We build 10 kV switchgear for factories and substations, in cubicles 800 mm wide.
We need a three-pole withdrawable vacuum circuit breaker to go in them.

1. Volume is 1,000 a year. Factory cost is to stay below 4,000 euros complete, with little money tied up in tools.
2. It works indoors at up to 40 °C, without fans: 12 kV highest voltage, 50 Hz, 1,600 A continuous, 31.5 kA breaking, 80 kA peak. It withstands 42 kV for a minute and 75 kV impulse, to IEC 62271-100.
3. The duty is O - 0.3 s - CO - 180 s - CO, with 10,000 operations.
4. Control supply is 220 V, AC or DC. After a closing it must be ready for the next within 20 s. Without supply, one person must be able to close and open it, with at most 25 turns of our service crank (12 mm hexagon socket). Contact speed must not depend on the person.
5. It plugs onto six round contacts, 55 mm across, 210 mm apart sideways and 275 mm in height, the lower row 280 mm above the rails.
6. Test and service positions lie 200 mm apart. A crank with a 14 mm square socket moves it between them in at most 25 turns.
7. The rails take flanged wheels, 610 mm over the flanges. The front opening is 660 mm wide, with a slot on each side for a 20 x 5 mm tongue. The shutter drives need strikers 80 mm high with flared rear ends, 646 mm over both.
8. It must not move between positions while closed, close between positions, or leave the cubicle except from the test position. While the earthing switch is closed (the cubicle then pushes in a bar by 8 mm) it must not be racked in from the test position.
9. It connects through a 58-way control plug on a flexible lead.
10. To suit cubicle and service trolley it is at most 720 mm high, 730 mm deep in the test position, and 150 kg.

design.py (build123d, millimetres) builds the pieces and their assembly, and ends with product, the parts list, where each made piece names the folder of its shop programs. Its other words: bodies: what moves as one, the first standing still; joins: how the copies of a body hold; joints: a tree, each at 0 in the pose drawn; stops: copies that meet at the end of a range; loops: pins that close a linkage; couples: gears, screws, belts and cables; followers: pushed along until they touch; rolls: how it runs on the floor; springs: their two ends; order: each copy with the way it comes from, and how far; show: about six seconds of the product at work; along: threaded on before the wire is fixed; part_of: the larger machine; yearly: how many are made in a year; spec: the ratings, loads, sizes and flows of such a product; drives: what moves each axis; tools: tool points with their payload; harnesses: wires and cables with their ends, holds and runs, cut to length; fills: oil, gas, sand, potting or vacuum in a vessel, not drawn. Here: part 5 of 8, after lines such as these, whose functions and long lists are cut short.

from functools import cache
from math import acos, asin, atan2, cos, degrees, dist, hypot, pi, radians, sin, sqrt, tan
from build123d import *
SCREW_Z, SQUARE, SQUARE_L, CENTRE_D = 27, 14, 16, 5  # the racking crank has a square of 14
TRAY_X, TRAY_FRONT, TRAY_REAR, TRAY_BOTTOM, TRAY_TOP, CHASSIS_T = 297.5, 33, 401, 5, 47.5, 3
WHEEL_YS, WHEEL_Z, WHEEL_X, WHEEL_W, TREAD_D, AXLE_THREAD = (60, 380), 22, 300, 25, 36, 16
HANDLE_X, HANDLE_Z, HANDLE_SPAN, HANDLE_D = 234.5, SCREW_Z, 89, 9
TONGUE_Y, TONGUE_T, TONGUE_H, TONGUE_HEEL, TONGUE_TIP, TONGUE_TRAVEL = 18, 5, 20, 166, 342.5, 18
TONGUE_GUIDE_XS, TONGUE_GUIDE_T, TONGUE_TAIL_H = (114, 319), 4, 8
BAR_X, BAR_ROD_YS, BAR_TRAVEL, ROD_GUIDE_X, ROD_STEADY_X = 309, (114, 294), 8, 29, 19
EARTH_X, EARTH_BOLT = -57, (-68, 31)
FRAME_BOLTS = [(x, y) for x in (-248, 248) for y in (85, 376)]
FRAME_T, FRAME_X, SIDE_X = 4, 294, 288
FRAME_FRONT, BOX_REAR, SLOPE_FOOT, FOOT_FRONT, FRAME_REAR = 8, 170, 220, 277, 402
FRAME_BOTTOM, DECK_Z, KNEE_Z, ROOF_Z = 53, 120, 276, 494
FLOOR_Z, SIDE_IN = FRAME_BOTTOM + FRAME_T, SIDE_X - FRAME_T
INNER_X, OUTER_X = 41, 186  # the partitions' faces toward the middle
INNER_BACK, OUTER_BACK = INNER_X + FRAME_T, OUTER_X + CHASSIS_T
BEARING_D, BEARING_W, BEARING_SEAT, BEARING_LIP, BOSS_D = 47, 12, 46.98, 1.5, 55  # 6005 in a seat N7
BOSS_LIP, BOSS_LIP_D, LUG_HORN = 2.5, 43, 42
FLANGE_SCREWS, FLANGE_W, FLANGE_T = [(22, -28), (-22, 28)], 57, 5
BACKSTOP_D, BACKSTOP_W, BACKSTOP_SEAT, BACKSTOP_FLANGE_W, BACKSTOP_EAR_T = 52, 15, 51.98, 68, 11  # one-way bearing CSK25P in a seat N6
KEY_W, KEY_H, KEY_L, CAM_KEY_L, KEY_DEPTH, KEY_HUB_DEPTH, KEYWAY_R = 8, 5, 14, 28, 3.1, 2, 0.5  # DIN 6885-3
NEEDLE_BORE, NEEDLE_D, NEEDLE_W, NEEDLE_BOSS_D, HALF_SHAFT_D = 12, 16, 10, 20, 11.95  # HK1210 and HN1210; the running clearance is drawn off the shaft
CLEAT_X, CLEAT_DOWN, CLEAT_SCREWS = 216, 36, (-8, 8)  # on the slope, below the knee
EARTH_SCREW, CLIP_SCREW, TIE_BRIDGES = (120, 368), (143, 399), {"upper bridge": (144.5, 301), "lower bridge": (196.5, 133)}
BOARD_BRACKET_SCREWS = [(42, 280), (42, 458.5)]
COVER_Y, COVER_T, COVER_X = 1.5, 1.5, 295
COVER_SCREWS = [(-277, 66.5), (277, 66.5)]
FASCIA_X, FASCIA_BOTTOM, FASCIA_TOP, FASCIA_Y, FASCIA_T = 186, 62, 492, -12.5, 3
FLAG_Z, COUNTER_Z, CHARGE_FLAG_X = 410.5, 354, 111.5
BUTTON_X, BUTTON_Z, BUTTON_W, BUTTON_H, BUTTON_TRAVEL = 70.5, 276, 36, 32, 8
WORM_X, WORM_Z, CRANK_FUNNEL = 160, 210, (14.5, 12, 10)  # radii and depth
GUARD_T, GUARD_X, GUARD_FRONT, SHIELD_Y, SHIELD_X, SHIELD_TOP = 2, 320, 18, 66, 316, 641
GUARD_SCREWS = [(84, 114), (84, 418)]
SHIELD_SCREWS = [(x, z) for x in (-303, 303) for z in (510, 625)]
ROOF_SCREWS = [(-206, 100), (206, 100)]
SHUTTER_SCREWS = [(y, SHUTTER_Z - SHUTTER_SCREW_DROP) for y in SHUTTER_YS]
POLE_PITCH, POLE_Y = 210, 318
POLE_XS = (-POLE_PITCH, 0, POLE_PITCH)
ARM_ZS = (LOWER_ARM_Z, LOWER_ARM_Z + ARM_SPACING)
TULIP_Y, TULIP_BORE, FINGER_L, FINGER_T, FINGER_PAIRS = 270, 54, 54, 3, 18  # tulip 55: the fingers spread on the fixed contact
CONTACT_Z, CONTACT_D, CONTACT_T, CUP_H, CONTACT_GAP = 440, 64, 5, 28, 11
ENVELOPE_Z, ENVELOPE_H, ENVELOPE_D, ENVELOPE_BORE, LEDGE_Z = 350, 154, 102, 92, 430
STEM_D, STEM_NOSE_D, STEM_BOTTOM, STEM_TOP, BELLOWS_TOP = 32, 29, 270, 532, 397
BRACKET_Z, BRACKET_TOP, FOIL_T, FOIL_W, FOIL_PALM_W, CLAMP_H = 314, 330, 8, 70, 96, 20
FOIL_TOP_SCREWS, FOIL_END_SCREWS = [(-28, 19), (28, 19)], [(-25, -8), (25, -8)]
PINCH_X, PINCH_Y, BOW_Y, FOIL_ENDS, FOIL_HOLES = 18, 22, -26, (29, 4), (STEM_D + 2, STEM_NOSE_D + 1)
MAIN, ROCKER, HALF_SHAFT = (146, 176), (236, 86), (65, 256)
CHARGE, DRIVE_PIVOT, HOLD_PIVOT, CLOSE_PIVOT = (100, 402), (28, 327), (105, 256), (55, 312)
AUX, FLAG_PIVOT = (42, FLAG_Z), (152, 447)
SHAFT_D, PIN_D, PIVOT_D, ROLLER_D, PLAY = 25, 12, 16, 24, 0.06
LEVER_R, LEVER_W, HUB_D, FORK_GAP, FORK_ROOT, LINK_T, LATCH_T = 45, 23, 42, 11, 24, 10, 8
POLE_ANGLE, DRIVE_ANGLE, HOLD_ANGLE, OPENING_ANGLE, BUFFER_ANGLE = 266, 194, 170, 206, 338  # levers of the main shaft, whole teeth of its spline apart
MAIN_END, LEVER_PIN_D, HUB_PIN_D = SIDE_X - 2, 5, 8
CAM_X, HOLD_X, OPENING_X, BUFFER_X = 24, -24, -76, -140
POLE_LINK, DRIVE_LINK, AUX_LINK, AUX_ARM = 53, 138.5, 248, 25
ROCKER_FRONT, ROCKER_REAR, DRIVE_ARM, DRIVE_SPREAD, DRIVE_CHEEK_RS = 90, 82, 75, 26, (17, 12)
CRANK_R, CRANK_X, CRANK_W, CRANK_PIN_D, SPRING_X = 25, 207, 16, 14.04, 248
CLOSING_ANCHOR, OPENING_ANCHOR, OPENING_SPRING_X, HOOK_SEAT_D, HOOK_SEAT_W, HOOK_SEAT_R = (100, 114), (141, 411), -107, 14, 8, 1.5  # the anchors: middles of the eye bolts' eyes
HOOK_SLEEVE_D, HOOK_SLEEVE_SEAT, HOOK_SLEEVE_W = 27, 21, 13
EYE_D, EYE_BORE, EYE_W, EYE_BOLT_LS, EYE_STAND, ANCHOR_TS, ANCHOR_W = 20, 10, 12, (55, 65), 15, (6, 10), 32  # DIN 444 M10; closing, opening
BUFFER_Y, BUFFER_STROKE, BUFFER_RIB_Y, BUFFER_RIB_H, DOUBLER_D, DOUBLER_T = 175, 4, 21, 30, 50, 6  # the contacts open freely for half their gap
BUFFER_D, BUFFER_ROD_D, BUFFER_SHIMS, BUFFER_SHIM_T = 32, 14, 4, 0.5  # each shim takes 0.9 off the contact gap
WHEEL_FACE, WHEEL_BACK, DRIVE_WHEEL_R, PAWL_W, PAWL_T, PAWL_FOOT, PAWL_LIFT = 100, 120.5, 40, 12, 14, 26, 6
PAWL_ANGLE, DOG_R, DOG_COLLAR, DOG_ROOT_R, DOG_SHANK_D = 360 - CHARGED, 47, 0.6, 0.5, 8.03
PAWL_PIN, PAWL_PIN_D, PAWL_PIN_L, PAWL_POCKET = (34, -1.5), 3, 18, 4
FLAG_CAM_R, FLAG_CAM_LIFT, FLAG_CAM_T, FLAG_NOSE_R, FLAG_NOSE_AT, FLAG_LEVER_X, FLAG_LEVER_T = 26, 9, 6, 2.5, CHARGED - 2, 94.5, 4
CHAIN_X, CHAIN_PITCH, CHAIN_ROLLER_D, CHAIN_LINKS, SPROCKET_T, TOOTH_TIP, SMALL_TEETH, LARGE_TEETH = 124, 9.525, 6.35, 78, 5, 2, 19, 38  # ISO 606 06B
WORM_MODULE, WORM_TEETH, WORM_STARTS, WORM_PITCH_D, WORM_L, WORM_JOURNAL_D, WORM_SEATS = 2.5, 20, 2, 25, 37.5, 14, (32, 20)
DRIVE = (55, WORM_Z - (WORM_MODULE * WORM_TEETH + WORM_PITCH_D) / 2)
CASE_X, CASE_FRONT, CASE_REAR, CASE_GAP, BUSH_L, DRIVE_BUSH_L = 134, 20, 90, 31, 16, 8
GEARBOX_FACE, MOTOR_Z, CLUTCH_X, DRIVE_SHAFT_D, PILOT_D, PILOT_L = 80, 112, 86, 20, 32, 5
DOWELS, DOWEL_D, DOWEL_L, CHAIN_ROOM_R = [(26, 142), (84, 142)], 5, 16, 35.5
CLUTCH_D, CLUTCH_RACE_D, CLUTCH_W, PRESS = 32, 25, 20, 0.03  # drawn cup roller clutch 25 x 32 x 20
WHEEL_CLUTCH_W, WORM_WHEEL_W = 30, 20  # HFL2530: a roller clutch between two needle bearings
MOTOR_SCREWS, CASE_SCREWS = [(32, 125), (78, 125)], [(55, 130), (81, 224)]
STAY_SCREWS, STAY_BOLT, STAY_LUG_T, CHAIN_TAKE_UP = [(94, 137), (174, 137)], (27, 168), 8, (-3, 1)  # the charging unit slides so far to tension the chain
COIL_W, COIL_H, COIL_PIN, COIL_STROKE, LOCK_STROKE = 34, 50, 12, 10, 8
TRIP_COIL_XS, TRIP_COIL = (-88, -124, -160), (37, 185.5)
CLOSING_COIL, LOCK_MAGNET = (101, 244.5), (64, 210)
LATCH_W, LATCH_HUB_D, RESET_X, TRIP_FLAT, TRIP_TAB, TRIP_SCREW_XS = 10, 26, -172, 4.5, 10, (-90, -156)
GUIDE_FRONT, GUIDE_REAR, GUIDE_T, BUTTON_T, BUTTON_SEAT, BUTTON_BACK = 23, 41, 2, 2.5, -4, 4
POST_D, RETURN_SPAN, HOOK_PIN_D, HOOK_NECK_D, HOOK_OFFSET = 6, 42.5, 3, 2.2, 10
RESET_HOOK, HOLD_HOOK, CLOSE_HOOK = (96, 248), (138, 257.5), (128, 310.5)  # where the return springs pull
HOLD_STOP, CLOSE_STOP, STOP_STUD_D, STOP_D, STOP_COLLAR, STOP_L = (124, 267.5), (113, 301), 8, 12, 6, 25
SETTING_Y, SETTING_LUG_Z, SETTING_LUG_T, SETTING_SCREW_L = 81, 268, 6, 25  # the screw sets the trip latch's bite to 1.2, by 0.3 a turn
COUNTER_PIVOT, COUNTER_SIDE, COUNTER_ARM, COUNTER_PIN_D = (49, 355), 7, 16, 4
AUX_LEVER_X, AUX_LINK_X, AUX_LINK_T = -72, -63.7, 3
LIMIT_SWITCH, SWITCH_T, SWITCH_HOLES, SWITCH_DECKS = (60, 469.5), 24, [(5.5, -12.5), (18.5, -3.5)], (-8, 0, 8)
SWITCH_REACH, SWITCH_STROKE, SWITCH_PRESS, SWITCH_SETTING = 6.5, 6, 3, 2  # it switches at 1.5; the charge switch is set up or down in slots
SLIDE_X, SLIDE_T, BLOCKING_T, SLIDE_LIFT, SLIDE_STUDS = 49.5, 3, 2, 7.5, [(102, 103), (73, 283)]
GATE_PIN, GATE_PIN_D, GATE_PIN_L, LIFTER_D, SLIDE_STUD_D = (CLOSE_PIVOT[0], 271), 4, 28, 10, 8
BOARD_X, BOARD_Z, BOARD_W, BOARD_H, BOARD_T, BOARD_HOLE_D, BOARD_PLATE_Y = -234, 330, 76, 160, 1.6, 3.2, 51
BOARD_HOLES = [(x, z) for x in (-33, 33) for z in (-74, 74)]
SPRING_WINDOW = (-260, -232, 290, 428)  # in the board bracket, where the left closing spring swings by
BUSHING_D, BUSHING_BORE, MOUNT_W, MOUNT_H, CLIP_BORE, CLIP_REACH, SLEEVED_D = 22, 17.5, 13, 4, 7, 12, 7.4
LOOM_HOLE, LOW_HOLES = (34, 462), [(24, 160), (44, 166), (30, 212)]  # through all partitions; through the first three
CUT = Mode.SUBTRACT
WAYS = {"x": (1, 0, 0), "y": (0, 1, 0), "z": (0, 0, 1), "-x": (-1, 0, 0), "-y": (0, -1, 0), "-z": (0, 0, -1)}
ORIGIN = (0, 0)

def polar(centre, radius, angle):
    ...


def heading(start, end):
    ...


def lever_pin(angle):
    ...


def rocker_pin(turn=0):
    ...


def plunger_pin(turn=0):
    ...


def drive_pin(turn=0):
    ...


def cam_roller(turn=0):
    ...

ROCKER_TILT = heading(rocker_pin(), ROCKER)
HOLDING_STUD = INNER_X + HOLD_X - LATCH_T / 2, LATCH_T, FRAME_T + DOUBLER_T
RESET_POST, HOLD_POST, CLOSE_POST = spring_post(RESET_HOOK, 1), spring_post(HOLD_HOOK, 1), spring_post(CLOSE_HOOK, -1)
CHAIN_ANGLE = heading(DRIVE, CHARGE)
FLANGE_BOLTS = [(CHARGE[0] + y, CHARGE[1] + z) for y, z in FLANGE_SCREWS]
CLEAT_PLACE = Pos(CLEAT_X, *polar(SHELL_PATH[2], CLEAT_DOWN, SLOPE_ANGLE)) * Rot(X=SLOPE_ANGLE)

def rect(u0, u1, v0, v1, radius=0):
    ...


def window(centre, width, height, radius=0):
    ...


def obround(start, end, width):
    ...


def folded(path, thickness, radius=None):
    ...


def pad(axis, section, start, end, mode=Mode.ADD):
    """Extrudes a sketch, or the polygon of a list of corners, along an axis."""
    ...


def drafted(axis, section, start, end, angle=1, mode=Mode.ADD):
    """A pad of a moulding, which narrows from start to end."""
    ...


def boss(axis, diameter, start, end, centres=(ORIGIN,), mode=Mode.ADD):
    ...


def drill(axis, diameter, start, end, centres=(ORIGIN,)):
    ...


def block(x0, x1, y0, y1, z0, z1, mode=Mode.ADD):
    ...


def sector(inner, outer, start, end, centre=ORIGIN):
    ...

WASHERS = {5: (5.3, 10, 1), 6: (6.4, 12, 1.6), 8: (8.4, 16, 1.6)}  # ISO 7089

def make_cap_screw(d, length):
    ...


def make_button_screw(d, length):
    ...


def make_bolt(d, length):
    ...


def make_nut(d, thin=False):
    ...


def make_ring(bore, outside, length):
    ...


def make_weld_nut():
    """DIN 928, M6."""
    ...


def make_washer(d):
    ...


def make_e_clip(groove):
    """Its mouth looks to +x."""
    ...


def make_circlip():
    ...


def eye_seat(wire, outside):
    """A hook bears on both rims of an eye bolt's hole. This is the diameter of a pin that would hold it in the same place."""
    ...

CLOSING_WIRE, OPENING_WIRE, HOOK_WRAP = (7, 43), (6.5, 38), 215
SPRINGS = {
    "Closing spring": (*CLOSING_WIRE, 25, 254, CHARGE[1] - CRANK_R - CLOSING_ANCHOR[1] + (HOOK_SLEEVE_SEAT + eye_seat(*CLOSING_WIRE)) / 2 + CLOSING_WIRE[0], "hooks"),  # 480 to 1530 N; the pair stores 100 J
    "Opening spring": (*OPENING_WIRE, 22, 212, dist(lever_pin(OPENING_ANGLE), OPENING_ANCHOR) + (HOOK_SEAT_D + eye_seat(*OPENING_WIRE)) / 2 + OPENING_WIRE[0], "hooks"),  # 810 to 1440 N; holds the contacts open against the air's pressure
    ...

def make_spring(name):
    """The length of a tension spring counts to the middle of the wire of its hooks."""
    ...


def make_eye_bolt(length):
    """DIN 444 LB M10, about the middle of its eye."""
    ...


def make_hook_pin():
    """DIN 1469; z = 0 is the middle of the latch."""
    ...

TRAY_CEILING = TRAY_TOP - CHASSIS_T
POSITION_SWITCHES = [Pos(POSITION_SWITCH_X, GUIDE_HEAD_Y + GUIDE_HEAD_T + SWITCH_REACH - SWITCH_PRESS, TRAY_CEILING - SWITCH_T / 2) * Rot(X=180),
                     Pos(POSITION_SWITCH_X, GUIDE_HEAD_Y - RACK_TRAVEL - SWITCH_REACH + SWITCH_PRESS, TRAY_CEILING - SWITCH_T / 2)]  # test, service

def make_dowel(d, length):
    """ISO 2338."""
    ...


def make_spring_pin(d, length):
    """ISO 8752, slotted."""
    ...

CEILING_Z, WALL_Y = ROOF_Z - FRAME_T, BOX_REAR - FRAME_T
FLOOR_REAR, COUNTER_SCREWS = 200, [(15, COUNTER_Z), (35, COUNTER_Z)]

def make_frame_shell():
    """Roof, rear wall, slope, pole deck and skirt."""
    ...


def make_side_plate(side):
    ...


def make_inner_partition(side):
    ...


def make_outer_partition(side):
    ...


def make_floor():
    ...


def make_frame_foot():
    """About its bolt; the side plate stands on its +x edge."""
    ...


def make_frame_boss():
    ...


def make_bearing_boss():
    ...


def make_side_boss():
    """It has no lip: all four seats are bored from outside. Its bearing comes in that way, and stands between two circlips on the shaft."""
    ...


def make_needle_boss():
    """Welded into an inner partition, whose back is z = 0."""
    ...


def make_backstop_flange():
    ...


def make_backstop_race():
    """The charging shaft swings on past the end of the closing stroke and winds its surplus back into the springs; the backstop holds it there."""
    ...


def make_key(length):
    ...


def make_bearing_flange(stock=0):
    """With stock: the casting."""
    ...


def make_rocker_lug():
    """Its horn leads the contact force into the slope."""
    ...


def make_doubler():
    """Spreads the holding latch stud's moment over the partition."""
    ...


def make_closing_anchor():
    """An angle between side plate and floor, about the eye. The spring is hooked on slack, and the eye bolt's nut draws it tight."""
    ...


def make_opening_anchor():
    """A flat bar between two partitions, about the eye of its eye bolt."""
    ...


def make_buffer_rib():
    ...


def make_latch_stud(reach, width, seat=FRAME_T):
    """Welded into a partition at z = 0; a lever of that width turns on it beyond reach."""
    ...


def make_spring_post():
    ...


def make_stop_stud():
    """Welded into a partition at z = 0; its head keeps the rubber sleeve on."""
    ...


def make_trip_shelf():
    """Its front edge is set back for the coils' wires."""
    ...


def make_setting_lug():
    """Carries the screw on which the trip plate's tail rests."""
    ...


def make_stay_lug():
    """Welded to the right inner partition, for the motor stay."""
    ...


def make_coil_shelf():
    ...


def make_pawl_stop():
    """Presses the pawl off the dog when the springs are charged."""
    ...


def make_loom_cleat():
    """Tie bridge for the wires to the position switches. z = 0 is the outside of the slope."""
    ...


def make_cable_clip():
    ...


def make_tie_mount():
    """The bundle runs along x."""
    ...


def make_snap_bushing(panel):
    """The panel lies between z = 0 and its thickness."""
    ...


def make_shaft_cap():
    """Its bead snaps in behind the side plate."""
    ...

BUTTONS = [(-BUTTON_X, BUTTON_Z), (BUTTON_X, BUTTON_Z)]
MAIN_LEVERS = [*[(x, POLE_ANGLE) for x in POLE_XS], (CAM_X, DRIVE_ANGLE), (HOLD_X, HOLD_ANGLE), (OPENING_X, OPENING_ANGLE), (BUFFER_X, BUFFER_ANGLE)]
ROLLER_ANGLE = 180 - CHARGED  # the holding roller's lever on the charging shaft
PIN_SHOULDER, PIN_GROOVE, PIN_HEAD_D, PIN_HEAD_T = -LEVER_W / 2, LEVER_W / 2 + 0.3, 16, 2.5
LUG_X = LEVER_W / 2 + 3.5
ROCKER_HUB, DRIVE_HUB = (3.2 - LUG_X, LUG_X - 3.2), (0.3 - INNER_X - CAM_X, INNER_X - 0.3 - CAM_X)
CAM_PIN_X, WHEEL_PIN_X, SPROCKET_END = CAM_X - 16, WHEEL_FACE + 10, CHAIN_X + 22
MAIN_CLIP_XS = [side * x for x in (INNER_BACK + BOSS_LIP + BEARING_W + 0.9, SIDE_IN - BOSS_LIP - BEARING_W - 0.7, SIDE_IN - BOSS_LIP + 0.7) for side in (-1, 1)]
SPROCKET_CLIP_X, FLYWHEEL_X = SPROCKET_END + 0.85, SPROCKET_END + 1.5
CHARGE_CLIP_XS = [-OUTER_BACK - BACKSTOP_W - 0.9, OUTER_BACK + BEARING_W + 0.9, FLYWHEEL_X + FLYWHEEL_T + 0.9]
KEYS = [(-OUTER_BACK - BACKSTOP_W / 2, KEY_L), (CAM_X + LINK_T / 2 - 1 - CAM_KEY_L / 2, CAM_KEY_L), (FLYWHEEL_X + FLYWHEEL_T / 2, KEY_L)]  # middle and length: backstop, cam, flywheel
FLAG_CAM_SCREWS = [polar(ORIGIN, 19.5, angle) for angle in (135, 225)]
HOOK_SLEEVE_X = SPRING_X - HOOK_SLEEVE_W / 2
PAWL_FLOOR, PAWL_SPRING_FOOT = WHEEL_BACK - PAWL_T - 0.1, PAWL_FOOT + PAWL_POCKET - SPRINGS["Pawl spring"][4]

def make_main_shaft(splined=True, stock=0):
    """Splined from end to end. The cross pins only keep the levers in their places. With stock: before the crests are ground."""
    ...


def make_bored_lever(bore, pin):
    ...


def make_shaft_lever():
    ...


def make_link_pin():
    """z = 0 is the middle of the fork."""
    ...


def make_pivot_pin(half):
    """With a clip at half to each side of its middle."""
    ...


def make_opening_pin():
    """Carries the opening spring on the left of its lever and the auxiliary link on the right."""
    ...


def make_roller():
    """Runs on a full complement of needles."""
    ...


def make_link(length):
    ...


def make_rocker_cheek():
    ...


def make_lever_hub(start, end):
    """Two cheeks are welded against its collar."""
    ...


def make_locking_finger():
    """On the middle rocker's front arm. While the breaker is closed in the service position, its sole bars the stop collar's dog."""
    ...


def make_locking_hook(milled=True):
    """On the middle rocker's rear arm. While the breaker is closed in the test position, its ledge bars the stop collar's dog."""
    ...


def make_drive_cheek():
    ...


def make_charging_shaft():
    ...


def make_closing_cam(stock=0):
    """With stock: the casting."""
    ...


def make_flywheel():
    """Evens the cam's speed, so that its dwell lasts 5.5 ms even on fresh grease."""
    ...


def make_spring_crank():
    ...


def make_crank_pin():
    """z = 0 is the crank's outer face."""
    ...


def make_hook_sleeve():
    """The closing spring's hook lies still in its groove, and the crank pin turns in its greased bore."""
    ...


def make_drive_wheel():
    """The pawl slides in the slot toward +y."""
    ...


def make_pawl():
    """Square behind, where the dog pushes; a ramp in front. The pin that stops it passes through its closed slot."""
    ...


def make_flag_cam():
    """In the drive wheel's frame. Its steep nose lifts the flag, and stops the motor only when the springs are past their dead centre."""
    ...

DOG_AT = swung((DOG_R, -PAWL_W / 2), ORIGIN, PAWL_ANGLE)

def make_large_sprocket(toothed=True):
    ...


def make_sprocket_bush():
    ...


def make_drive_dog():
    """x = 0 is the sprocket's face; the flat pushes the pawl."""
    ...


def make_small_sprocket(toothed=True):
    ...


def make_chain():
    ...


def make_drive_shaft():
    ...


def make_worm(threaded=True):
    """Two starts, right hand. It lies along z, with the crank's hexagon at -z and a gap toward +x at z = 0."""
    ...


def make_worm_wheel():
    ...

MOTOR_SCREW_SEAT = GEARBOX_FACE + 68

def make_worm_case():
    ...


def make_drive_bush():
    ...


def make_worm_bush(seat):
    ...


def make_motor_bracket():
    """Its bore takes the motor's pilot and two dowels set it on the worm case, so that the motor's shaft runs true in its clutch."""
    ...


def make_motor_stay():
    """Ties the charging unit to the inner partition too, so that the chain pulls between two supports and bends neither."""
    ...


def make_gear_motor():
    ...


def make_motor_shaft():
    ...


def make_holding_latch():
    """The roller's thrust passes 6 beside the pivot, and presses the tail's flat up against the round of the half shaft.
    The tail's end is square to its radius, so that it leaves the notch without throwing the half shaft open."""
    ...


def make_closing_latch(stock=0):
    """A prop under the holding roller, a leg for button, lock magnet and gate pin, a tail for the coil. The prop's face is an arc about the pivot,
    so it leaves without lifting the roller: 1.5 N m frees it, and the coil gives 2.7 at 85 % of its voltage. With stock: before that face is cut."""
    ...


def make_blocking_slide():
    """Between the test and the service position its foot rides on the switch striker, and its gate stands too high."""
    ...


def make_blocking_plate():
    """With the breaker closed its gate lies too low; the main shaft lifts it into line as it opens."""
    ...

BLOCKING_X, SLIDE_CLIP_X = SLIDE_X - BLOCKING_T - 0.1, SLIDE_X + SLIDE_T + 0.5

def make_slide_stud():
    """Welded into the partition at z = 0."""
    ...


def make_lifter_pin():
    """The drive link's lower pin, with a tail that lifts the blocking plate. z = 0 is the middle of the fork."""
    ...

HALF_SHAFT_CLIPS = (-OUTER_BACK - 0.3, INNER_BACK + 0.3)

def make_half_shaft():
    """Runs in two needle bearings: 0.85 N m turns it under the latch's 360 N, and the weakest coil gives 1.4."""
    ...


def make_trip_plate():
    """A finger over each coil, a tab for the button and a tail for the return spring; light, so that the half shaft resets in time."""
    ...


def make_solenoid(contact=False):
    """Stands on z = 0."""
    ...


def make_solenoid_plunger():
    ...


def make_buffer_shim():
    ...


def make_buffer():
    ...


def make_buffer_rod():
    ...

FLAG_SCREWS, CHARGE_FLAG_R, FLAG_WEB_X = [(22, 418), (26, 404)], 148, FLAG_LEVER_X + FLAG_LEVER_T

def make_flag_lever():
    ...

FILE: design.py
def make_charge_flag():
    """Discharged above, charged below."""
    r, web = CHARGE_FLAG_R, FLAG_WEB_X
    with BuildPart() as flag:
        for edge in (CHARGE_FLAG_X - 21, CHARGE_FLAG_X + 30):
            drafted("x", sector(r - 2.4, r, 188, 211, FLAG_PIVOT), web, edge, 0.6)
        pad("x", [polar(FLAG_PIVOT, r - 1, 190), polar(FLAG_PIVOT, r - 1, 202), (35, 397, 2), (35, 412, 4), (27, 425, 3)], web, web + 2)
        drill("x", 4.5, web, web + 2, FLAG_SCREWS)
    return flag.part


def make_counter():
    with BuildPart() as counter:
        block(-15, 15, FASCIA_Y + 5.5, FRAME_FRONT, COUNTER_Z - 9, COUNTER_Z + 9)
        block(-INNER_X, COUNTER_SIDE, FRAME_FRONT, COUNTER_PIVOT[0] + 7, COUNTER_Z - 9, COUNTER_Z + 9)
        drill("x", COUNTER_PIN_D + 0.1, COUNTER_SIDE - 20, COUNTER_SIDE, [COUNTER_PIVOT])
        for k in range(5):  # the number wheels
            pad("y", window((4.4 * (k - 2), COUNTER_Z), 3.4, 7), FASCIA_Y + 5.5, FASCIA_Y + 6.3, CUT)
        drill("x", 4, -INNER_X, 8 - INNER_X, COUNTER_SCREWS)
    return counter.part


def make_counter_lever():
    """Its own spring keeps its pin on the drive lever's upper edge: one stroke is one count."""
    normal = heading(DRIVE_PIVOT, cam_roller()) + degrees(acos((DRIVE_CHEEK_RS[0] - DRIVE_CHEEK_RS[1]) / DRIVE_ARM))
    above = dist(DRIVE_PIVOT, COUNTER_PIVOT) * cos(radians(heading(DRIVE_PIVOT, COUNTER_PIVOT) - normal)) - DRIVE_CHEEK_RS[0] - COUNTER_PIN_D / 2
    pin, face = polar(COUNTER_PIVOT, COUNTER_ARM, normal - 90 - degrees(asin(above / COUNTER_ARM))), COUNTER_SIDE + 0.3
    with BuildPart() as lever:
        boss("x", COUNTER_PIN_D, COUNTER_SIDE - 20, face, [COUNTER_PIVOT])
        pad("x", obround(COUNTER_PIVOT, pin, 7), face, face + 2)
        boss("x", COUNTER_PIN_D, face, CAM_X - FORK_GAP / 2 - 1, [pin])
    return lever.part


# ======================================================================== Assembly

def at(x, y, z, way="z", mouth=None):
    """Stands a piece with its z toward way, and its x toward mouth."""
    return Location(Plane((x, y, z), z_dir=WAYS[way], x_dir=WAYS[mouth or ("y" if "x" in way else "x")]))


def on_shaft(x, centre, angle=0):
    return Pos(x, *centre) * Rot(X=angle)


def between(x, start, end):
    """Lays a link from one pin toward another."""
    return on_shaft(x, start, heading(start, end))


def hooked(name, x, start, end, seat):
    """Hangs a tension spring on one pin, toward another."""
    return on_shaft(x, start, heading(start, end) - 90) * Pos(0, 0, -(seat + SPRINGS[name][0]) / 2) * Rot(Z=90)


def outward(side):
    return "x" if side > 0 else "-x"


SIDES = (-1, 1)
WHEELS = [(side, y) for side in SIDES for y in WHEEL_YS]
POLES = [Pos(x, POLE_Y, 0) for x in POLE_XS]
ARMS = [pole * Pos(0, 0, z) for pole in POLES for z in ARM_ZS]
TULIPS = [arm * Pos(0, TULIP_Y, 0) for arm in ARMS]
ENVELOPE_ENDS = [pole * end for pole in POLES for end in (at(0, 0, ENVELOPE_Z, "-z"), at(0, 0, ENVELOPE_Z + ENVELOPE_H))]
CONTACTS = [pole * at(0, 0, CONTACT_Z, way) for pole in POLES for way in ("-z", "z")]
FOIL_SEATS = [pole * at(*hole, z - FOIL_T, "-z") for pole in POLES for z, holes in ((BRACKET_Z, FOIL_TOP_SCREWS), (STEM_BOTTOM, FOIL_END_SCREWS)) for hole in holes]
PINCH_SEATS = [pole * at(side * PINCH_X, PINCH_Y, STEM_BOTTOM + CLAMP_H / 2, outward(side)) for pole in POLES for side in SIDES]
FLANGE_XS = (-INNER_BACK, INNER_BACK, OUTER_BACK)
BACKSTOP, *FLANGES = [between(x, CHARGE, FLANGE_BOLTS[0]) * at(0, 0, 0, outward(x)) for x in (-OUTER_BACK, *FLANGE_XS)]
BEARINGS = [*[at(side * x, *MAIN, outward(side * way)) for x, way in ((INNER_BACK, 1), (SIDE_IN, -1)) for side in SIDES], *FLANGES]
BEARING_RINGS = [*[place * Pos(0, 0, BOSS_LIP) for place in BEARINGS[:4]], *FLANGES]
NEEDLE_BEARINGS = [at(side * INNER_BACK, *HALF_SHAFT, outward(-side)) for side in SIDES]
LEVERS, ROLLER_LEVER = [on_shaft(x, MAIN, angle) for x, angle in MAIN_LEVERS], on_shaft(BUTTON_X, CHARGE, ROLLER_ANGLE)
CRANKS = [on_shaft(side * (CRANK_X + CRANK_W / 2), CHARGE, 270) for side in SIDES]
CRANK_PIN = polar(CHARGE, CRANK_R, 270)
ROLLERS = [(CAM_X, cam_roller()), (HOLD_X, lever_pin(HOLD_ANGLE)), (BUFFER_X, lever_pin(BUFFER_ANGLE)), (BUTTON_X, polar(CHARGE, LEVER_R, ROLLER_ANGLE))]
LINK_PINS = [*[(x, pin) for pin in (lever_pin(POLE_ANGLE), rocker_pin(), plunger_pin()) for x in POLE_XS], (CAM_X, drive_pin()), *ROLLERS]
STUD_CLIPS = [(HOLD_X + LATCH_T / 2 + 0.2, HOLD_PIVOT), (BUTTON_X + LATCH_T / 2 + 0.2, CLOSE_PIVOT), (FLAG_LEVER_X + FLAG_LEVER_T + 0.2, FLAG_PIVOT)]
ROCKER_PIN_HALF, DRIVE_PIN_HALF = LUG_X + 3.3, INNER_BACK + 0.3
DRIVE_WHEEL = on_shaft(0, CHARGE, PAWL_ANGLE)
PAWL_SEAT = DRIVE_WHEEL * at(WHEEL_BACK - PAWL_T / 2, PAWL_SPRING_FOOT, 0, "y")
SMALL_SPROCKET = on_shaft(0, DRIVE, CHAIN_ANGLE + 180)
MOTOR_CLUTCH, WHEEL_CLUTCH = [at(x, *DRIVE, "x") for x in (CLUTCH_X, WORM_X - WHEEL_CLUTCH_W / 2)]  # motor and crank each drive without turning the other
COILS = [*[(x, *TRIP_COIL) for x in TRIP_COIL_XS], (BUTTON_X, *CLOSING_COIL), (BUTTON_X, *LOCK_MAGNET)]
CHARGE_SWITCH = Location(Plane((FLAG_LEVER_X + FLAG_LEVER_T / 2, *LIMIT_SWITCH), x_dir=WAYS["y"], z_dir=WAYS["-x"]))
SWITCHES = [*POSITION_SWITCHES, CHARGE_SWITCH]
SPRING_PINS = {
    "Closing spring": [(side * SPRING_X, CLOSING_ANCHOR, CRANK_PIN, eye_seat(*CLOSING_WIRE)) for side in SIDES],
    "Opening spring": [(OPENING_SPRING_X, OPENING_ANCHOR, lever_pin(OPENING_ANGLE), eye_seat(*OPENING_WIRE))],
    "Reset spring": [(RESET_X, RESET_POST, RESET_HOOK, POST_D)],
    "Return spring": [(BUTTON_X - HOOK_OFFSET, CLOSE_POST, CLOSE_HOOK, POST_D)],
    "Latch spring": [(HOLD_X + HOOK_OFFSET, HOLD_POST, HOLD_HOOK, POST_D)],
}
SPRING_PLACES = {
    **{name: [hooked(name, *span) for span in spans] for name, spans in SPRING_PINS.items()},
    "Button spring": [at(x, GUIDE_FRONT, z, "-y") for x, z in BUTTONS],
    "Pawl spring": [PAWL_SEAT],
    "Tongue spring": [at(side * (TONGUE_GUIDE_XS[0] + TONGUE_GUIDE_T / 2), TONGUE_Y + TONGUE_T / 2, HANDLE_Z, outward(side)) for side in SIDES],
    "Interlock spring": [at(ROD_GUIDE_X + CHASSIS_T, BAR_ROD_YS[1], SCREW_Z, "x")],
}
POST_PLATES = (-OUTER_X, -INNER_X, INNER_BACK)
STOP_PLACES = [at(x, *stop, "x") for x, stop in zip(POST_PLATES[1:], (HOLD_STOP, CLOSE_STOP))]
CASE_SEATS = [*[at(OUTER_BACK, *hole, "x") for hole in CASE_SCREWS], at(STAY_BOLT[0], CASE_FRONT - FRAME_T, STAY_BOLT[1], "-y")]
STAY_SEATS = [at(x, CASE_FRONT - FRAME_T, z, "-y") for x, z in STAY_SCREWS]
CLOSING_EYES = [Pos(side * SPRING_X, *CLOSING_ANCHOR) * Rot(Z=180 * (side < 0)) for side in SIDES]

OPENING_EYE = on_shaft(OPENING_SPRING_X, OPENING_ANCHOR, heading(OPENING_ANCHOR, lever_pin(OPENING_ANGLE)) - 90)
EYES = [*[(eye, ANCHOR_TS[0]) for eye in CLOSING_EYES], (OPENING_EYE, ANCHOR_TS[1])]
WELD_NUTS = [  # the plate, and the place on it
    *[(plate, at(side * SIDE_IN, *hole, outward(-side))) for side, plate in zip(SIDES, ("Left side plate-1", "Right side plate-1")) for hole in GUARD_SCREWS + SHUTTER_SCREWS],
    *[("Frame shell-1", at(*hole, CEILING_Z, "-z")) for hole in ROOF_SCREWS],
    *[("Floor plate-1", at(x, COVER_Y + COVER_T + FRAME_T, z, "y")) for x, z in COVER_SCREWS],
    *[("Loom cleat-1", CLEAT_PLACE * at(0, v, -FRAME_T - 3, "-z")) for v in CLEAT_SCREWS],
]
SHIELD_NUT_SEATS = [at(x, SHIELD_Y - GUARD_T * (2 if x > 0 else 1), z, "-y") for x, z in SHIELD_SCREWS]
GUARD_SCREW_SEATS = [*[at(side * (SIDE_X + GUARD_T), *hole, outward(side)) for side in SIDES for hole in GUARD_SCREWS], *[at(*hole, ROOF_Z + COVER_T) for hole in ROOF_SCREWS]]
SHUTTER_SEATS = [at(side * SIDE_X, *hole, outward(side)) for side in SIDES for hole in SHUTTER_SCREWS]
SHUTTER_GRIP = FRAME_X - SIDE_X + CHASSIS_T
EARTH_SEATS = [at(EARTH_BOLT[0], TRAY_FRONT, EARTH_BOLT[1], "-y"), at(EARTH_BOLT[0], TRAY_REAR, EARTH_BOLT[1], "y")]
BOARD = at(BOARD_X, BOARD_PLATE_Y + GUARD_T - 8, BOARD_Z, "-y")
COIL_PLACES = [Pos(place) * Rot(Z=90 * (place[1:] == CLOSING_COIL)) for place in COILS]
CLIP_PLACE = at(SIDE_IN, *CLIP_SCREW, "-x", "y")
TIE_MOUNTS = {  # what it sticks on, its place, and the bundle's diameter
    "corner tie": ("Frame shell-1", at(-274, 75, CEILING_Z, "-z", "y"), 3.7),
    "earth tie": ("Left side plate-1", at(-SIDE_IN, 112, 430, "x", "z"), 3.7),
    "upper tie": ("Left outer partition-1", at(-OUTER_BACK, 16, 370, "-x", "z"), 8.8),
    "lower tie": ("Left outer partition-1", at(-OUTER_BACK, 16, 240, "-x", "z"), 8.8),
    "partition tie": ("Right inner partition-1", at(INNER_BACK, 16, 426, "x", "z"), 4.7),
    "button tie": ("Right inner partition-1", at(INNER_BACK, 16, 303, "x", "z"), 4.7),
    "switch tie": ("Frame shell-1", at(62, 90, CEILING_Z, "-z", "y"), 6.8),
    "middle tie": ("Frame shell-1", at(0, LOOM_HOLE[0], CEILING_Z, "-z", "x"), 9.7),
    "roof tie": ("Frame shell-1", at(104, LOOM_HOLE[0], CEILING_Z, "-z", "x"), SLEEVED_D),
    "outer tie": ("Frame shell-1", at(240, LOOM_HOLE[0], CEILING_Z, "-z", "x"), SLEEVED_D),
    "side tie": ("Right side plate-1", at(SIDE_IN, 112, 430, "-x", "y"), SLEEVED_D),
    "shelf tie": ("Trip shelf-1", at(TRIP_COIL_XS[2], 47.5, TRIP_COIL[1] - FRAME_T, "-z", "x"), 8),
    "inner tie": ("Trip shelf-1", at(-66, LOW_HOLES[1][0], TRIP_COIL[1] - FRAME_T, "-z", "x"), 5.6),
    "magnet tie": ("Lock magnet-1", at(BUTTON_X + COIL_W / 2, LOCK_MAGNET[0] + 6, LOCK_MAGNET[1] + 12, "x", "y"), 4.7),
    "floor tie": ("Floor plate-1", at(OUTER_X, FLOOR_REAR - 10, FRAME_BOTTOM, "-z", "x"), SLEEVED_D),
    "tray tie": ("Tray-1", at(132, 94, TRAY_CEILING, "-z", "y"), 6.2),
}


def make_switch_tab():
    """Hangs from the roof; in the frame of the charge switch, which is set to change over 5 degrees past the springs' dead centre."""
    with BuildPart() as tab:
        block(-2, 26, LIMIT_SWITCH[1] - CEILING_Z, 4, SWITCH_T / 2, SWITCH_T / 2 + CHASSIS_T)
        for x, y in SWITCH_HOLES:
            pad("z", obround((x, y - SWITCH_SETTING), (x, y + SWITCH_SETTING), 3.4), 0, SWITCH_T, CUT)
    return tab.part


def make_switch_nut_plate():
    with BuildPart() as plate:
        pad("z", obround(*SWITCH_HOLES, 8), 0, CHASSIS_T)
        drill("z", 3, 0, CHASSIS_T, SWITCH_HOLES)
    return plate.part


def make_board_bracket():
    top = BOARD_BRACKET_SCREWS[1][1] + 10
    with BuildPart() as bracket:
        pad("z", folded([(-SIDE_IN, 32), (-SIDE_IN, BOARD_PLATE_Y + GUARD_T), (BOARD_X + BOARD_W / 2, BOARD_PLATE_Y + GUARD_T)], GUARD_T), BOARD_Z - BOARD_H / 2, top)
        pad("y", [(18 - SIDE_IN, top), (BOARD_X + BOARD_W / 2, BOARD_Z + BOARD_H / 2), (BOARD_X + BOARD_W / 2, top)], BOARD_PLATE_Y, BOARD_PLATE_Y + GUARD_T, CUT)
        pad("y", rect(*SPRING_WINDOW, 8), BOARD_PLATE_Y, BOARD_PLATE_Y + GUARD_T, CUT)
        drill("x", 6.4, -SIDE_IN, GUARD_T - SIDE_IN, BOARD_BRACKET_SCREWS)
        drill("y", 4.2, BOARD_PLATE_Y, BOARD_PLATE_Y + GUARD_T, [(BOARD_X + x, BOARD_Z + z) for x, z in BOARD_HOLES])
    return bracket.part


def make_control_board():
    with BuildPart() as board:
        pad("z", window(ORIGIN, BOARD_W, BOARD_H), 0, BOARD_T)
        drill("z", BOARD_HOLE_D, 0, BOARD_T, BOARD_HOLES)
    return board.part


if __name__ == "__main__":
    assembly = Compound(children=[
        make_frame_shell(),  # Frame shell-1
        make_side_plate(-1),  # Left side plate-1
        make_side_plate(1),  # Right side plate-1
        make_outer_partition(-1),  # Left outer partition-1
        make_outer_partition(1),  # Right outer partition-1
        make_inner_partition(-1),  # Left inner partition-1
        make_inner_partition(1),  # Right inner partition-1
        make_floor(),  # Floor plate-1
        *[Pos(x, y, FRAME_BOTTOM + FRAME_T / 2) * Rot(Y=180 * (x < 0)) * make_frame_foot() for x, y in FRAME_BOLTS if y > BOX_REAR],  # Frame foot
        *[Pos(x, y, FRAME_BOTTOM) * make_frame_boss() for x, y in FRAME_BOLTS],  # Frame boss
        *[place * make_bearing_boss() for place in BEARINGS[:2]],  # Bearing boss
        *[place * make_side_boss() for place in BEARINGS[2:4]],  # Side boss
        *[place * make_needle_boss() for place in NEEDLE_BEARINGS],  # Needle boss
        *[place * make_ring(NEEDLE_BORE, NEEDLE_D + PRESS, NEEDLE_W) for place in NEEDLE_BEARINGS],  # Needle bearing
        *[place * make_bearing_flange() for place in FLANGES],  # Bearing flange
        *[at(x, *hole, outward(x)) * Pos(0, 0, FLANGE_T) * make_button_screw(8, 16) for x in FLANGE_XS for hole in FLANGE_BOLTS],  # Flange screw
        BACKSTOP * make_backstop_flange(),  # Backstop flange-1
        *[at(-OUTER_BACK - BACKSTOP_EAR_T, *hole, "-x") * make_button_screw(8, 25) for hole in FLANGE_BOLTS],  # Backstop screw
        *[at(side * x, *hole, outward(-side)) * make_nut(8) for x in (INNER_X, OUTER_X) for side in SIDES for hole in FLANGE_BOLTS],  # Flange nut
        *[on_shaft(x + side * LUG_X, ROCKER) * make_rocker_lug() for x in POLE_XS for side in SIDES],  # Rocker lug
        at(-INNER_BACK, *HOLD_PIVOT, "-x") * make_doubler(),  # Doubler-1
        *[eye * make_closing_anchor() for eye in CLOSING_EYES],  # Closing anchor
        OPENING_EYE * make_opening_anchor(),  # Opening anchor-1
        *[eye * make_eye_bolt(EYE_BOLT_LS[0]) for eye in CLOSING_EYES],  # Closing eye bolt
        OPENING_EYE * make_eye_bolt(EYE_BOLT_LS[1]),  # Opening eye bolt-1
        *[eye * Pos(0, 0, -EYE_STAND) * make_nut(10, thin=True) for eye, _ in EYES],  # Eye lock nut
        *[eye * at(0, 0, -EYE_STAND - t, "-z") * make_nut(10) for eye, t in EYES],  # Tension nut
        *[Pos(0, BUFFER_Y + side * BUFFER_RIB_Y, 0) * make_buffer_rib() for side in SIDES],  # Buffer rib
        *[place * make_weld_nut() for _, place in WELD_NUTS],  # Weld nut
        at(-INNER_X, *HOLD_PIVOT, "x") * make_latch_stud(*HOLDING_STUD),  # Holding latch stud-1
        at(INNER_BACK, *CLOSE_PIVOT, "x") * make_latch_stud(BUTTON_X - LATCH_T / 2 - INNER_BACK, LATCH_T),  # Closing latch stud-1
        at(INNER_BACK, *FLAG_PIVOT, "x") * make_latch_stud(FLAG_LEVER_X - INNER_BACK, FLAG_LEVER_T),  # Flag stud-1
        *[at(INNER_BACK, *stud, "x") * make_slide_stud() for stud in SLIDE_STUDS],  # Slide stud
        make_trip_shelf(),  # Trip shelf-1
        make_setting_lug(),  # Setting lug-1
        make_stay_lug(),  # Stay lug-1
        *[Pos(place) * make_coil_shelf() for place in COILS[3:]],  # Coil shelf
        on_shaft(WHEEL_BACK - PAWL_T, CHARGE) * make_pawl_stop(),  # Pawl stop-1
        CHARGE_SWITCH * make_switch_tab(),  # Switch tab-1
        *[at(x, *post, "x") * make_spring_post() for x, post in zip(POST_PLATES, (RESET_POST, HOLD_POST, CLOSE_POST))],  # Spring post
        *[place * make_stop_stud() for place in STOP_PLACES],  # Stop stud
        *[place * Pos(0, 0, STOP_COLLAR) * make_ring(STOP_STUD_D, STOP_D, STOP_L) for place in STOP_PLACES],  # Stop sleeve
        CLEAT_PLACE * make_loom_cleat(),  # Loom cleat-1
        *[CLEAT_PLACE * Pos(0, v) * make_washer(6) for v in CLEAT_SCREWS],  # Cleat washer
        *[CLEAT_PLACE * Pos(0, v, WASHERS[6][2]) * make_cap_screw(6, 14) for v in CLEAT_SCREWS],  # Cleat screw
        CLIP_PLACE * make_cable_clip(),  # Cable clip-1
        at(SIDE_X, *CLIP_SCREW, "x") * make_button_screw(5, 12),  # Clip screw-1
        at(SIDE_IN - 2.4, *CLIP_SCREW, "-x") * make_nut(5),  # Clip nut-1
        at(-SIDE_X, *EARTH_SCREW, "-x") * make_button_screw(5, 12),  # Earth stud-1
        at(-SIDE_IN, *EARTH_SCREW, "x") * make_washer(5),  # Earth stud washer-1
        at(WASHERS[5][2] - SIDE_IN, *EARTH_SCREW, "x") * make_nut(5),  # Earth stud nut-1
        *[at(side * OUTER_X, *hole, outward(side)) * make_snap_bushing(CHASSIS_T) for side, hole in ((-1, LOOM_HOLE), (1, LOOM_HOLE), (-1, LOW_HOLES[0]))],  # Outer bushing
        *[at(side * INNER_X, *hole, outward(side)) * make_snap_bushing(FRAME_T) for side, low in zip(SIDES, LOW_HOLES[1:]) for hole in (LOOM_HOLE, low)],  # Inner bushing
        *[place * make_tie_mount() for _, place, _ in TIE_MOUNTS.values()],  # Tie mount
        *[at(side * SIDE_X, *MAIN, outward(side)) * make_shaft_cap() for side in SIDES],  # Shaft cap

        *[place * make_ring(32.2, BEARING_D, BEARING_W) for place in BEARING_RINGS],  # Bearing outer ring
        *[place * make_ring(SHAFT_D, 32, BEARING_W) for place in BEARING_RINGS],  # Bearing inner ring
        on_shaft(0, MAIN, POLE_ANGLE) * make_main_shaft(),  # Main shaft-1
        *[place * make_shaft_lever() for place in LEVERS],  # Shaft lever
        ROLLER_LEVER * make_bored_lever(SHAFT_D, HUB_PIN_D),  # Roller lever-1
        *[place * Pos(0, 0, -20) * make_spring_pin(LEVER_PIN_D, 40) for place in (*LEVERS, on_shaft(CAM_PIN_X, CHARGE, 90))],  # Locating pin
        *[place * Pos(0, 0, -20) * make_spring_pin(HUB_PIN_D, 40) for place in (ROLLER_LEVER, *CRANKS, on_shaft(WHEEL_PIN_X, CHARGE, PAWL_ANGLE))],  # Hub pin
        *[at(x, *pin, "-x" if x >= 0 else "x") * make_link_pin() for x, pin in LINK_PINS],  # Link pin
        *[at(x, *pin, "-x" if x >= 0 else "x") * Pos(0, 0, PIN_GROOVE) * make_e_clip(9) for x, pin in LINK_PINS],  # Link clip
        *[at(x - LINK_T / 2, *pin, "x") * make_roller() for x, pin in ROLLERS],  # Roller
        *[at(x - NEEDLE_W / 2, *pin, "x") * make_ring(NEEDLE_BORE, NEEDLE_D + PRESS, NEEDLE_W) for x, pin in ROLLERS],  # Roller bearing
        *[between(x, lever_pin(POLE_ANGLE), rocker_pin()) * make_link(POLE_LINK) for x in POLE_XS],  # Pole link
        *[on_shaft(x + u, ROCKER, ROCKER_TILT) * make_rocker_cheek() for x in POLE_XS for u in (-LEVER_W / 2, FORK_GAP / 2)],  # Rocker cheek
        *[on_shaft(x, ROCKER) * make_lever_hub(*ROCKER_HUB) for x in POLE_XS],  # Rocker hub
        make_locking_finger(),  # Locking finger-1
        make_locking_hook(),  # Locking hook-1
        *[on_shaft(x, ROCKER) * make_pivot_pin(ROCKER_PIN_HALF) for x in POLE_XS],  # Rocker pin
        *[at(x + side * ROCKER_PIN_HALF, *ROCKER, outward(side), "z") * make_e_clip(12) for x in POLE_XS for side in SIDES],  # Rocker clip
        between(CAM_X, lever_pin(DRIVE_ANGLE), drive_pin()) * make_link(DRIVE_LINK),  # Drive link-1
        at(CAM_X, *lever_pin(DRIVE_ANGLE), "-x") * make_lifter_pin(),  # Lifter pin-1
        at(CAM_X - PIN_GROOVE, *lever_pin(DRIVE_ANGLE), "-x") * make_e_clip(9),  # Lifter clip-1
        *[between(CAM_X + u, DRIVE_PIVOT, drive_pin()) * make_drive_cheek() for u in (-LEVER_W / 2, FORK_GAP / 2)],  # Drive cheek
        on_shaft(CAM_X, DRIVE_PIVOT) * make_lever_hub(*DRIVE_HUB),  # Drive hub-1
        on_shaft(0, DRIVE_PIVOT) * make_pivot_pin(DRIVE_PIN_HALF),  # Drive pivot-1
        *[at(side * DRIVE_PIN_HALF, *DRIVE_PIVOT, outward(side)) * make_e_clip(12) for side in SIDES],  # Pivot clip
        on_shaft(0, lever_pin(OPENING_ANGLE)) * make_opening_pin(),  # Opening pin-1
        at(AUX_LINK_X + AUX_LINK_T + 0.3, *lever_pin(OPENING_ANGLE), "x") * make_e_clip(9),  # Opening pin clip-1
        *[place * make_spring("Opening spring") for place in SPRING_PLACES["Opening spring"]],  # Opening spring
        *[Pos(BUFFER_X, BUFFER_Y, FLOOR_Z + k * BUFFER_SHIM_T) * make_buffer_shim() for k in range(BUFFER_SHIMS)],  # Buffer shim
        Pos(BUFFER_X, BUFFER_Y) * make_buffer(),  # Buffer-1
        Pos(BUFFER_X, BUFFER_Y) * make_buffer_rod(),  # Buffer rod-1
        at(BUFFER_X, BUFFER_Y, FRAME_BOTTOM, "-z") * make_cap_screw(8, 16),  # Buffer screw-1

        on_shaft(0, CHARGE) * make_charging_shaft(),  # Charging shaft-1
        BACKSTOP * make_ring(34.2, BACKSTOP_D, BACKSTOP_W),  # Backstop-1
        on_shaft(0, CHARGE) * make_backstop_race(),  # Backstop race-1
        on_shaft(KEYS[0][0], CHARGE) * make_key(KEY_L),  # Backstop key-1
        on_shaft(KEYS[1][0], CHARGE) * make_key(CAM_KEY_L),  # Cam key-1
        on_shaft(KEYS[2][0], CHARGE) * make_key(KEY_L),  # Flywheel key-1
        on_shaft(FLYWHEEL_X, CHARGE) * make_flywheel(),  # Flywheel-1
        on_shaft(0, CHARGE) * make_closing_cam(),  # Closing cam-1
        *[place * make_spring_crank() for place in CRANKS],  # Spring crank
        *[at(side * (CRANK_X + CRANK_W), *CRANK_PIN, outward(side)) * make_crank_pin() for side in SIDES],  # Crank pin
        *[at(side * HOOK_SLEEVE_X, *CRANK_PIN, outward(side)) * make_hook_sleeve() for side in SIDES],  # Hook sleeve
        *[at(side * (HOOK_SLEEVE_X + HOOK_SLEEVE_W + 0.3), *CRANK_PIN, outward(side)) * make_e_clip(12) for side in SIDES],  # Hook sleeve clip
        *[place * make_spring("Closing spring") for place in SPRING_PLACES["Closing spring"]],  # Closing spring
        DRIVE_WHEEL * make_drive_wheel(),  # Drive wheel-1
        DRIVE_WHEEL * make_pawl(),  # Pawl-1
        PAWL_SEAT * make_spring("Pawl spring"),  # Pawl spring-1
        DRIVE_WHEEL * at(WHEEL_FACE, *PAWL_PIN, "x") * make_spring_pin(PAWL_PIN_D, PAWL_PIN_L),  # Pawl pin-1
        DRIVE_WHEEL * make_flag_cam(),  # Flag cam-1
        *[DRIVE_WHEEL * at(WHEEL_FACE - FLAG_CAM_T, *hole, "-x") * make_cap_screw(4, 12) for hole in FLAG_CAM_SCREWS],  # Flag cam screw
        on_shaft(0, CHARGE, CHAIN_ANGLE) * make_large_sprocket(),  # Large sprocket-1
        at(SPROCKET_END, *CHARGE, "-x") * make_sprocket_bush(),  # Sprocket bush-1
        on_shaft(CHAIN_X - SPROCKET_T / 2, (CHARGE[0] + DOG_AT[0], CHARGE[1] + DOG_AT[1]), PAWL_ANGLE) * make_drive_dog(),  # Drive dog-1
        at(SPROCKET_CLIP_X, *CHARGE, "x") * make_circlip(),  # Sprocket circlip-1
        *[at(x, *shaft, "x") * make_circlip() for xs, shaft in ((MAIN_CLIP_XS, MAIN), (CHARGE_CLIP_XS, CHARGE)) for x in xs],  # Shaft circlip
        make_chain(),  # Chain-1
        SMALL_SPROCKET * make_small_sprocket(),  # Small sprocket-1
        SMALL_SPROCKET * make_drive_shaft(),  # Drive shaft-1
        SMALL_SPROCKET * Pos(CHAIN_X - 10, 0, -20) * make_spring_pin(6, 40),  # Sprocket pin-1
        MOTOR_CLUTCH * make_ring(CLUTCH_RACE_D, CLUTCH_D, CLUTCH_W),  # Roller clutch-1
        MOTOR_CLUTCH * make_ring(DRIVE_SHAFT_D, CLUTCH_RACE_D, CLUTCH_W),  # Clutch race-1
        WHEEL_CLUTCH * make_ring(CLUTCH_RACE_D, CLUTCH_D, WHEEL_CLUTCH_W),  # Clutch bearing-1
        WHEEL_CLUTCH * make_ring(DRIVE_SHAFT_D, CLUTCH_RACE_D, WHEEL_CLUTCH_W),  # Clutch bearing race-1
        make_worm_case(),  # Worm case-1
        at(WORM_X, DRIVE[0], WORM_Z, "y", "-z") * make_worm(),  # Worm-1
        on_shaft(WORM_X, DRIVE, 90) * make_worm_wheel(),  # Worm wheel-1
        *[at(WORM_X + side * (CASE_GAP / 2 - 0.3), *DRIVE, outward(side)) * make_drive_bush() for side in SIDES],  # Drive bush
        at(WORM_X, CASE_FRONT, WORM_Z, "y") * make_worm_bush(WORM_SEATS[0]),  # Front worm bush-1
        at(WORM_X, CASE_REAR, WORM_Z, "-y") * make_worm_bush(WORM_SEATS[1]),  # Rear worm bush-1
        make_gear_motor(),  # Gear motor-1
        on_shaft(0, DRIVE) * make_motor_shaft(),  # Motor shaft-1
        make_motor_bracket(),  # Motor bracket-1
        *[at(CASE_X - DOWEL_L / 2, *hole, "x") * make_dowel(DOWEL_D, DOWEL_L) for hole in DOWELS],  # Bracket dowel

        *[at(MOTOR_SCREW_SEAT, *hole, "x") * make_cap_screw(6, 80) for hole in MOTOR_SCREWS],  # Motor screw
        *[seat * make_washer(8) for seat in CASE_SEATS],  # Case washer
        *[seat * Pos(0, 0, WASHERS[8][2]) * make_cap_screw(8, 20) for seat in CASE_SEATS],  # Case screw
        make_motor_stay(),  # Motor stay-1
        *[seat * make_washer(6) for seat in STAY_SEATS],  # Stay washer
        *[seat * Pos(0, 0, WASHERS[6][2]) * make_cap_screw(6, 16) for seat in STAY_SEATS],  # Stay screw

        Pos(HOLD_X, 0, 0) * make_holding_latch(),  # Holding latch-1
        Pos(BUTTON_X, 0, 0) * make_closing_latch(),  # Closing latch-1
        *[place * make_hook_pin() for place in (at(HOLD_X, *HOLD_HOOK, "x"), at(BUTTON_X, *CLOSE_HOOK, "-x"))],  # Hook pin
        at(BUTTON_X + LATCH_T / 2, *GATE_PIN, "-x") * make_spring_pin(GATE_PIN_D, GATE_PIN_L),  # Gate pin-1
        Pos(BLOCKING_X, 0, 0) * make_blocking_plate(),  # Blocking plate-1
        Pos(SLIDE_X, 0, 0) * make_blocking_slide(),  # Blocking slide-1
        *[at(SLIDE_CLIP_X, *stud, "x") * make_e_clip(6) for stud in SLIDE_STUDS],  # Slide clip
        Pos(FLAG_LEVER_X, 0, 0) * make_flag_lever(),  # Flag lever-1
        *[at(x, *pivot, "x") * make_e_clip(9) for x, pivot in STUD_CLIPS],  # Stud clip
        on_shaft(0, HALF_SHAFT) * make_half_shaft(),  # Half shaft-1
        *[at(x, *HALF_SHAFT, outward(x)) * make_e_clip(9) for x in HALF_SHAFT_CLIPS],  # Half shaft clip
        on_shaft(0, HALF_SHAFT) * make_trip_plate(),  # Trip plate-1
        *[at(x, HALF_SHAFT[0], HALF_SHAFT[1] - TRIP_FLAT - 3, "-z") * make_cap_screw(4, 12) for x in TRIP_SCREW_XS],  # Trip plate screw
        Pos(RESET_X, SETTING_Y, HALF_SHAFT[1] - TRIP_FLAT + SETTING_SCREW_L) * make_bolt(5, SETTING_SCREW_L),  # Setting screw-1
        Pos(RESET_X, SETTING_Y, SETTING_LUG_Z) * make_nut(5),  # Setting lock nut-1
        *[place * make_spring("Reset spring") for place in SPRING_PLACES["Reset spring"]],  # Reset spring
        *[place * make_spring("Return spring") for place in SPRING_PLACES["Return spring"]],  # Return spring
        *[place * make_spring("Latch spring") for place in SPRING_PLACES["Latch spring"]],  # Latch spring
        COIL_PLACES[0] * make_solenoid(),  # Trip coil-1
        Pos(COILS[0]) * make_solenoid_plunger(),  # Trip coil plunger-1
        *[place * make_solenoid() for place in COIL_PLACES[1:3]],  # Overcurrent coil
        *[Pos(place) * make_solenoid_plunger() for place in COILS[1:3]],  # Overcurrent coil plunger
        COIL_PLACES[3] * make_solenoid(),  # Closing coil-1
        Pos(COILS[3]) * make_solenoid_plunger(),  # Closing coil plunger-1
        COIL_PLACES[4] * make_solenoid(contact=True),  # Lock magnet-1
        Pos(COILS[4]) * make_solenoid_plunger(),  # Lock magnet plunger-1
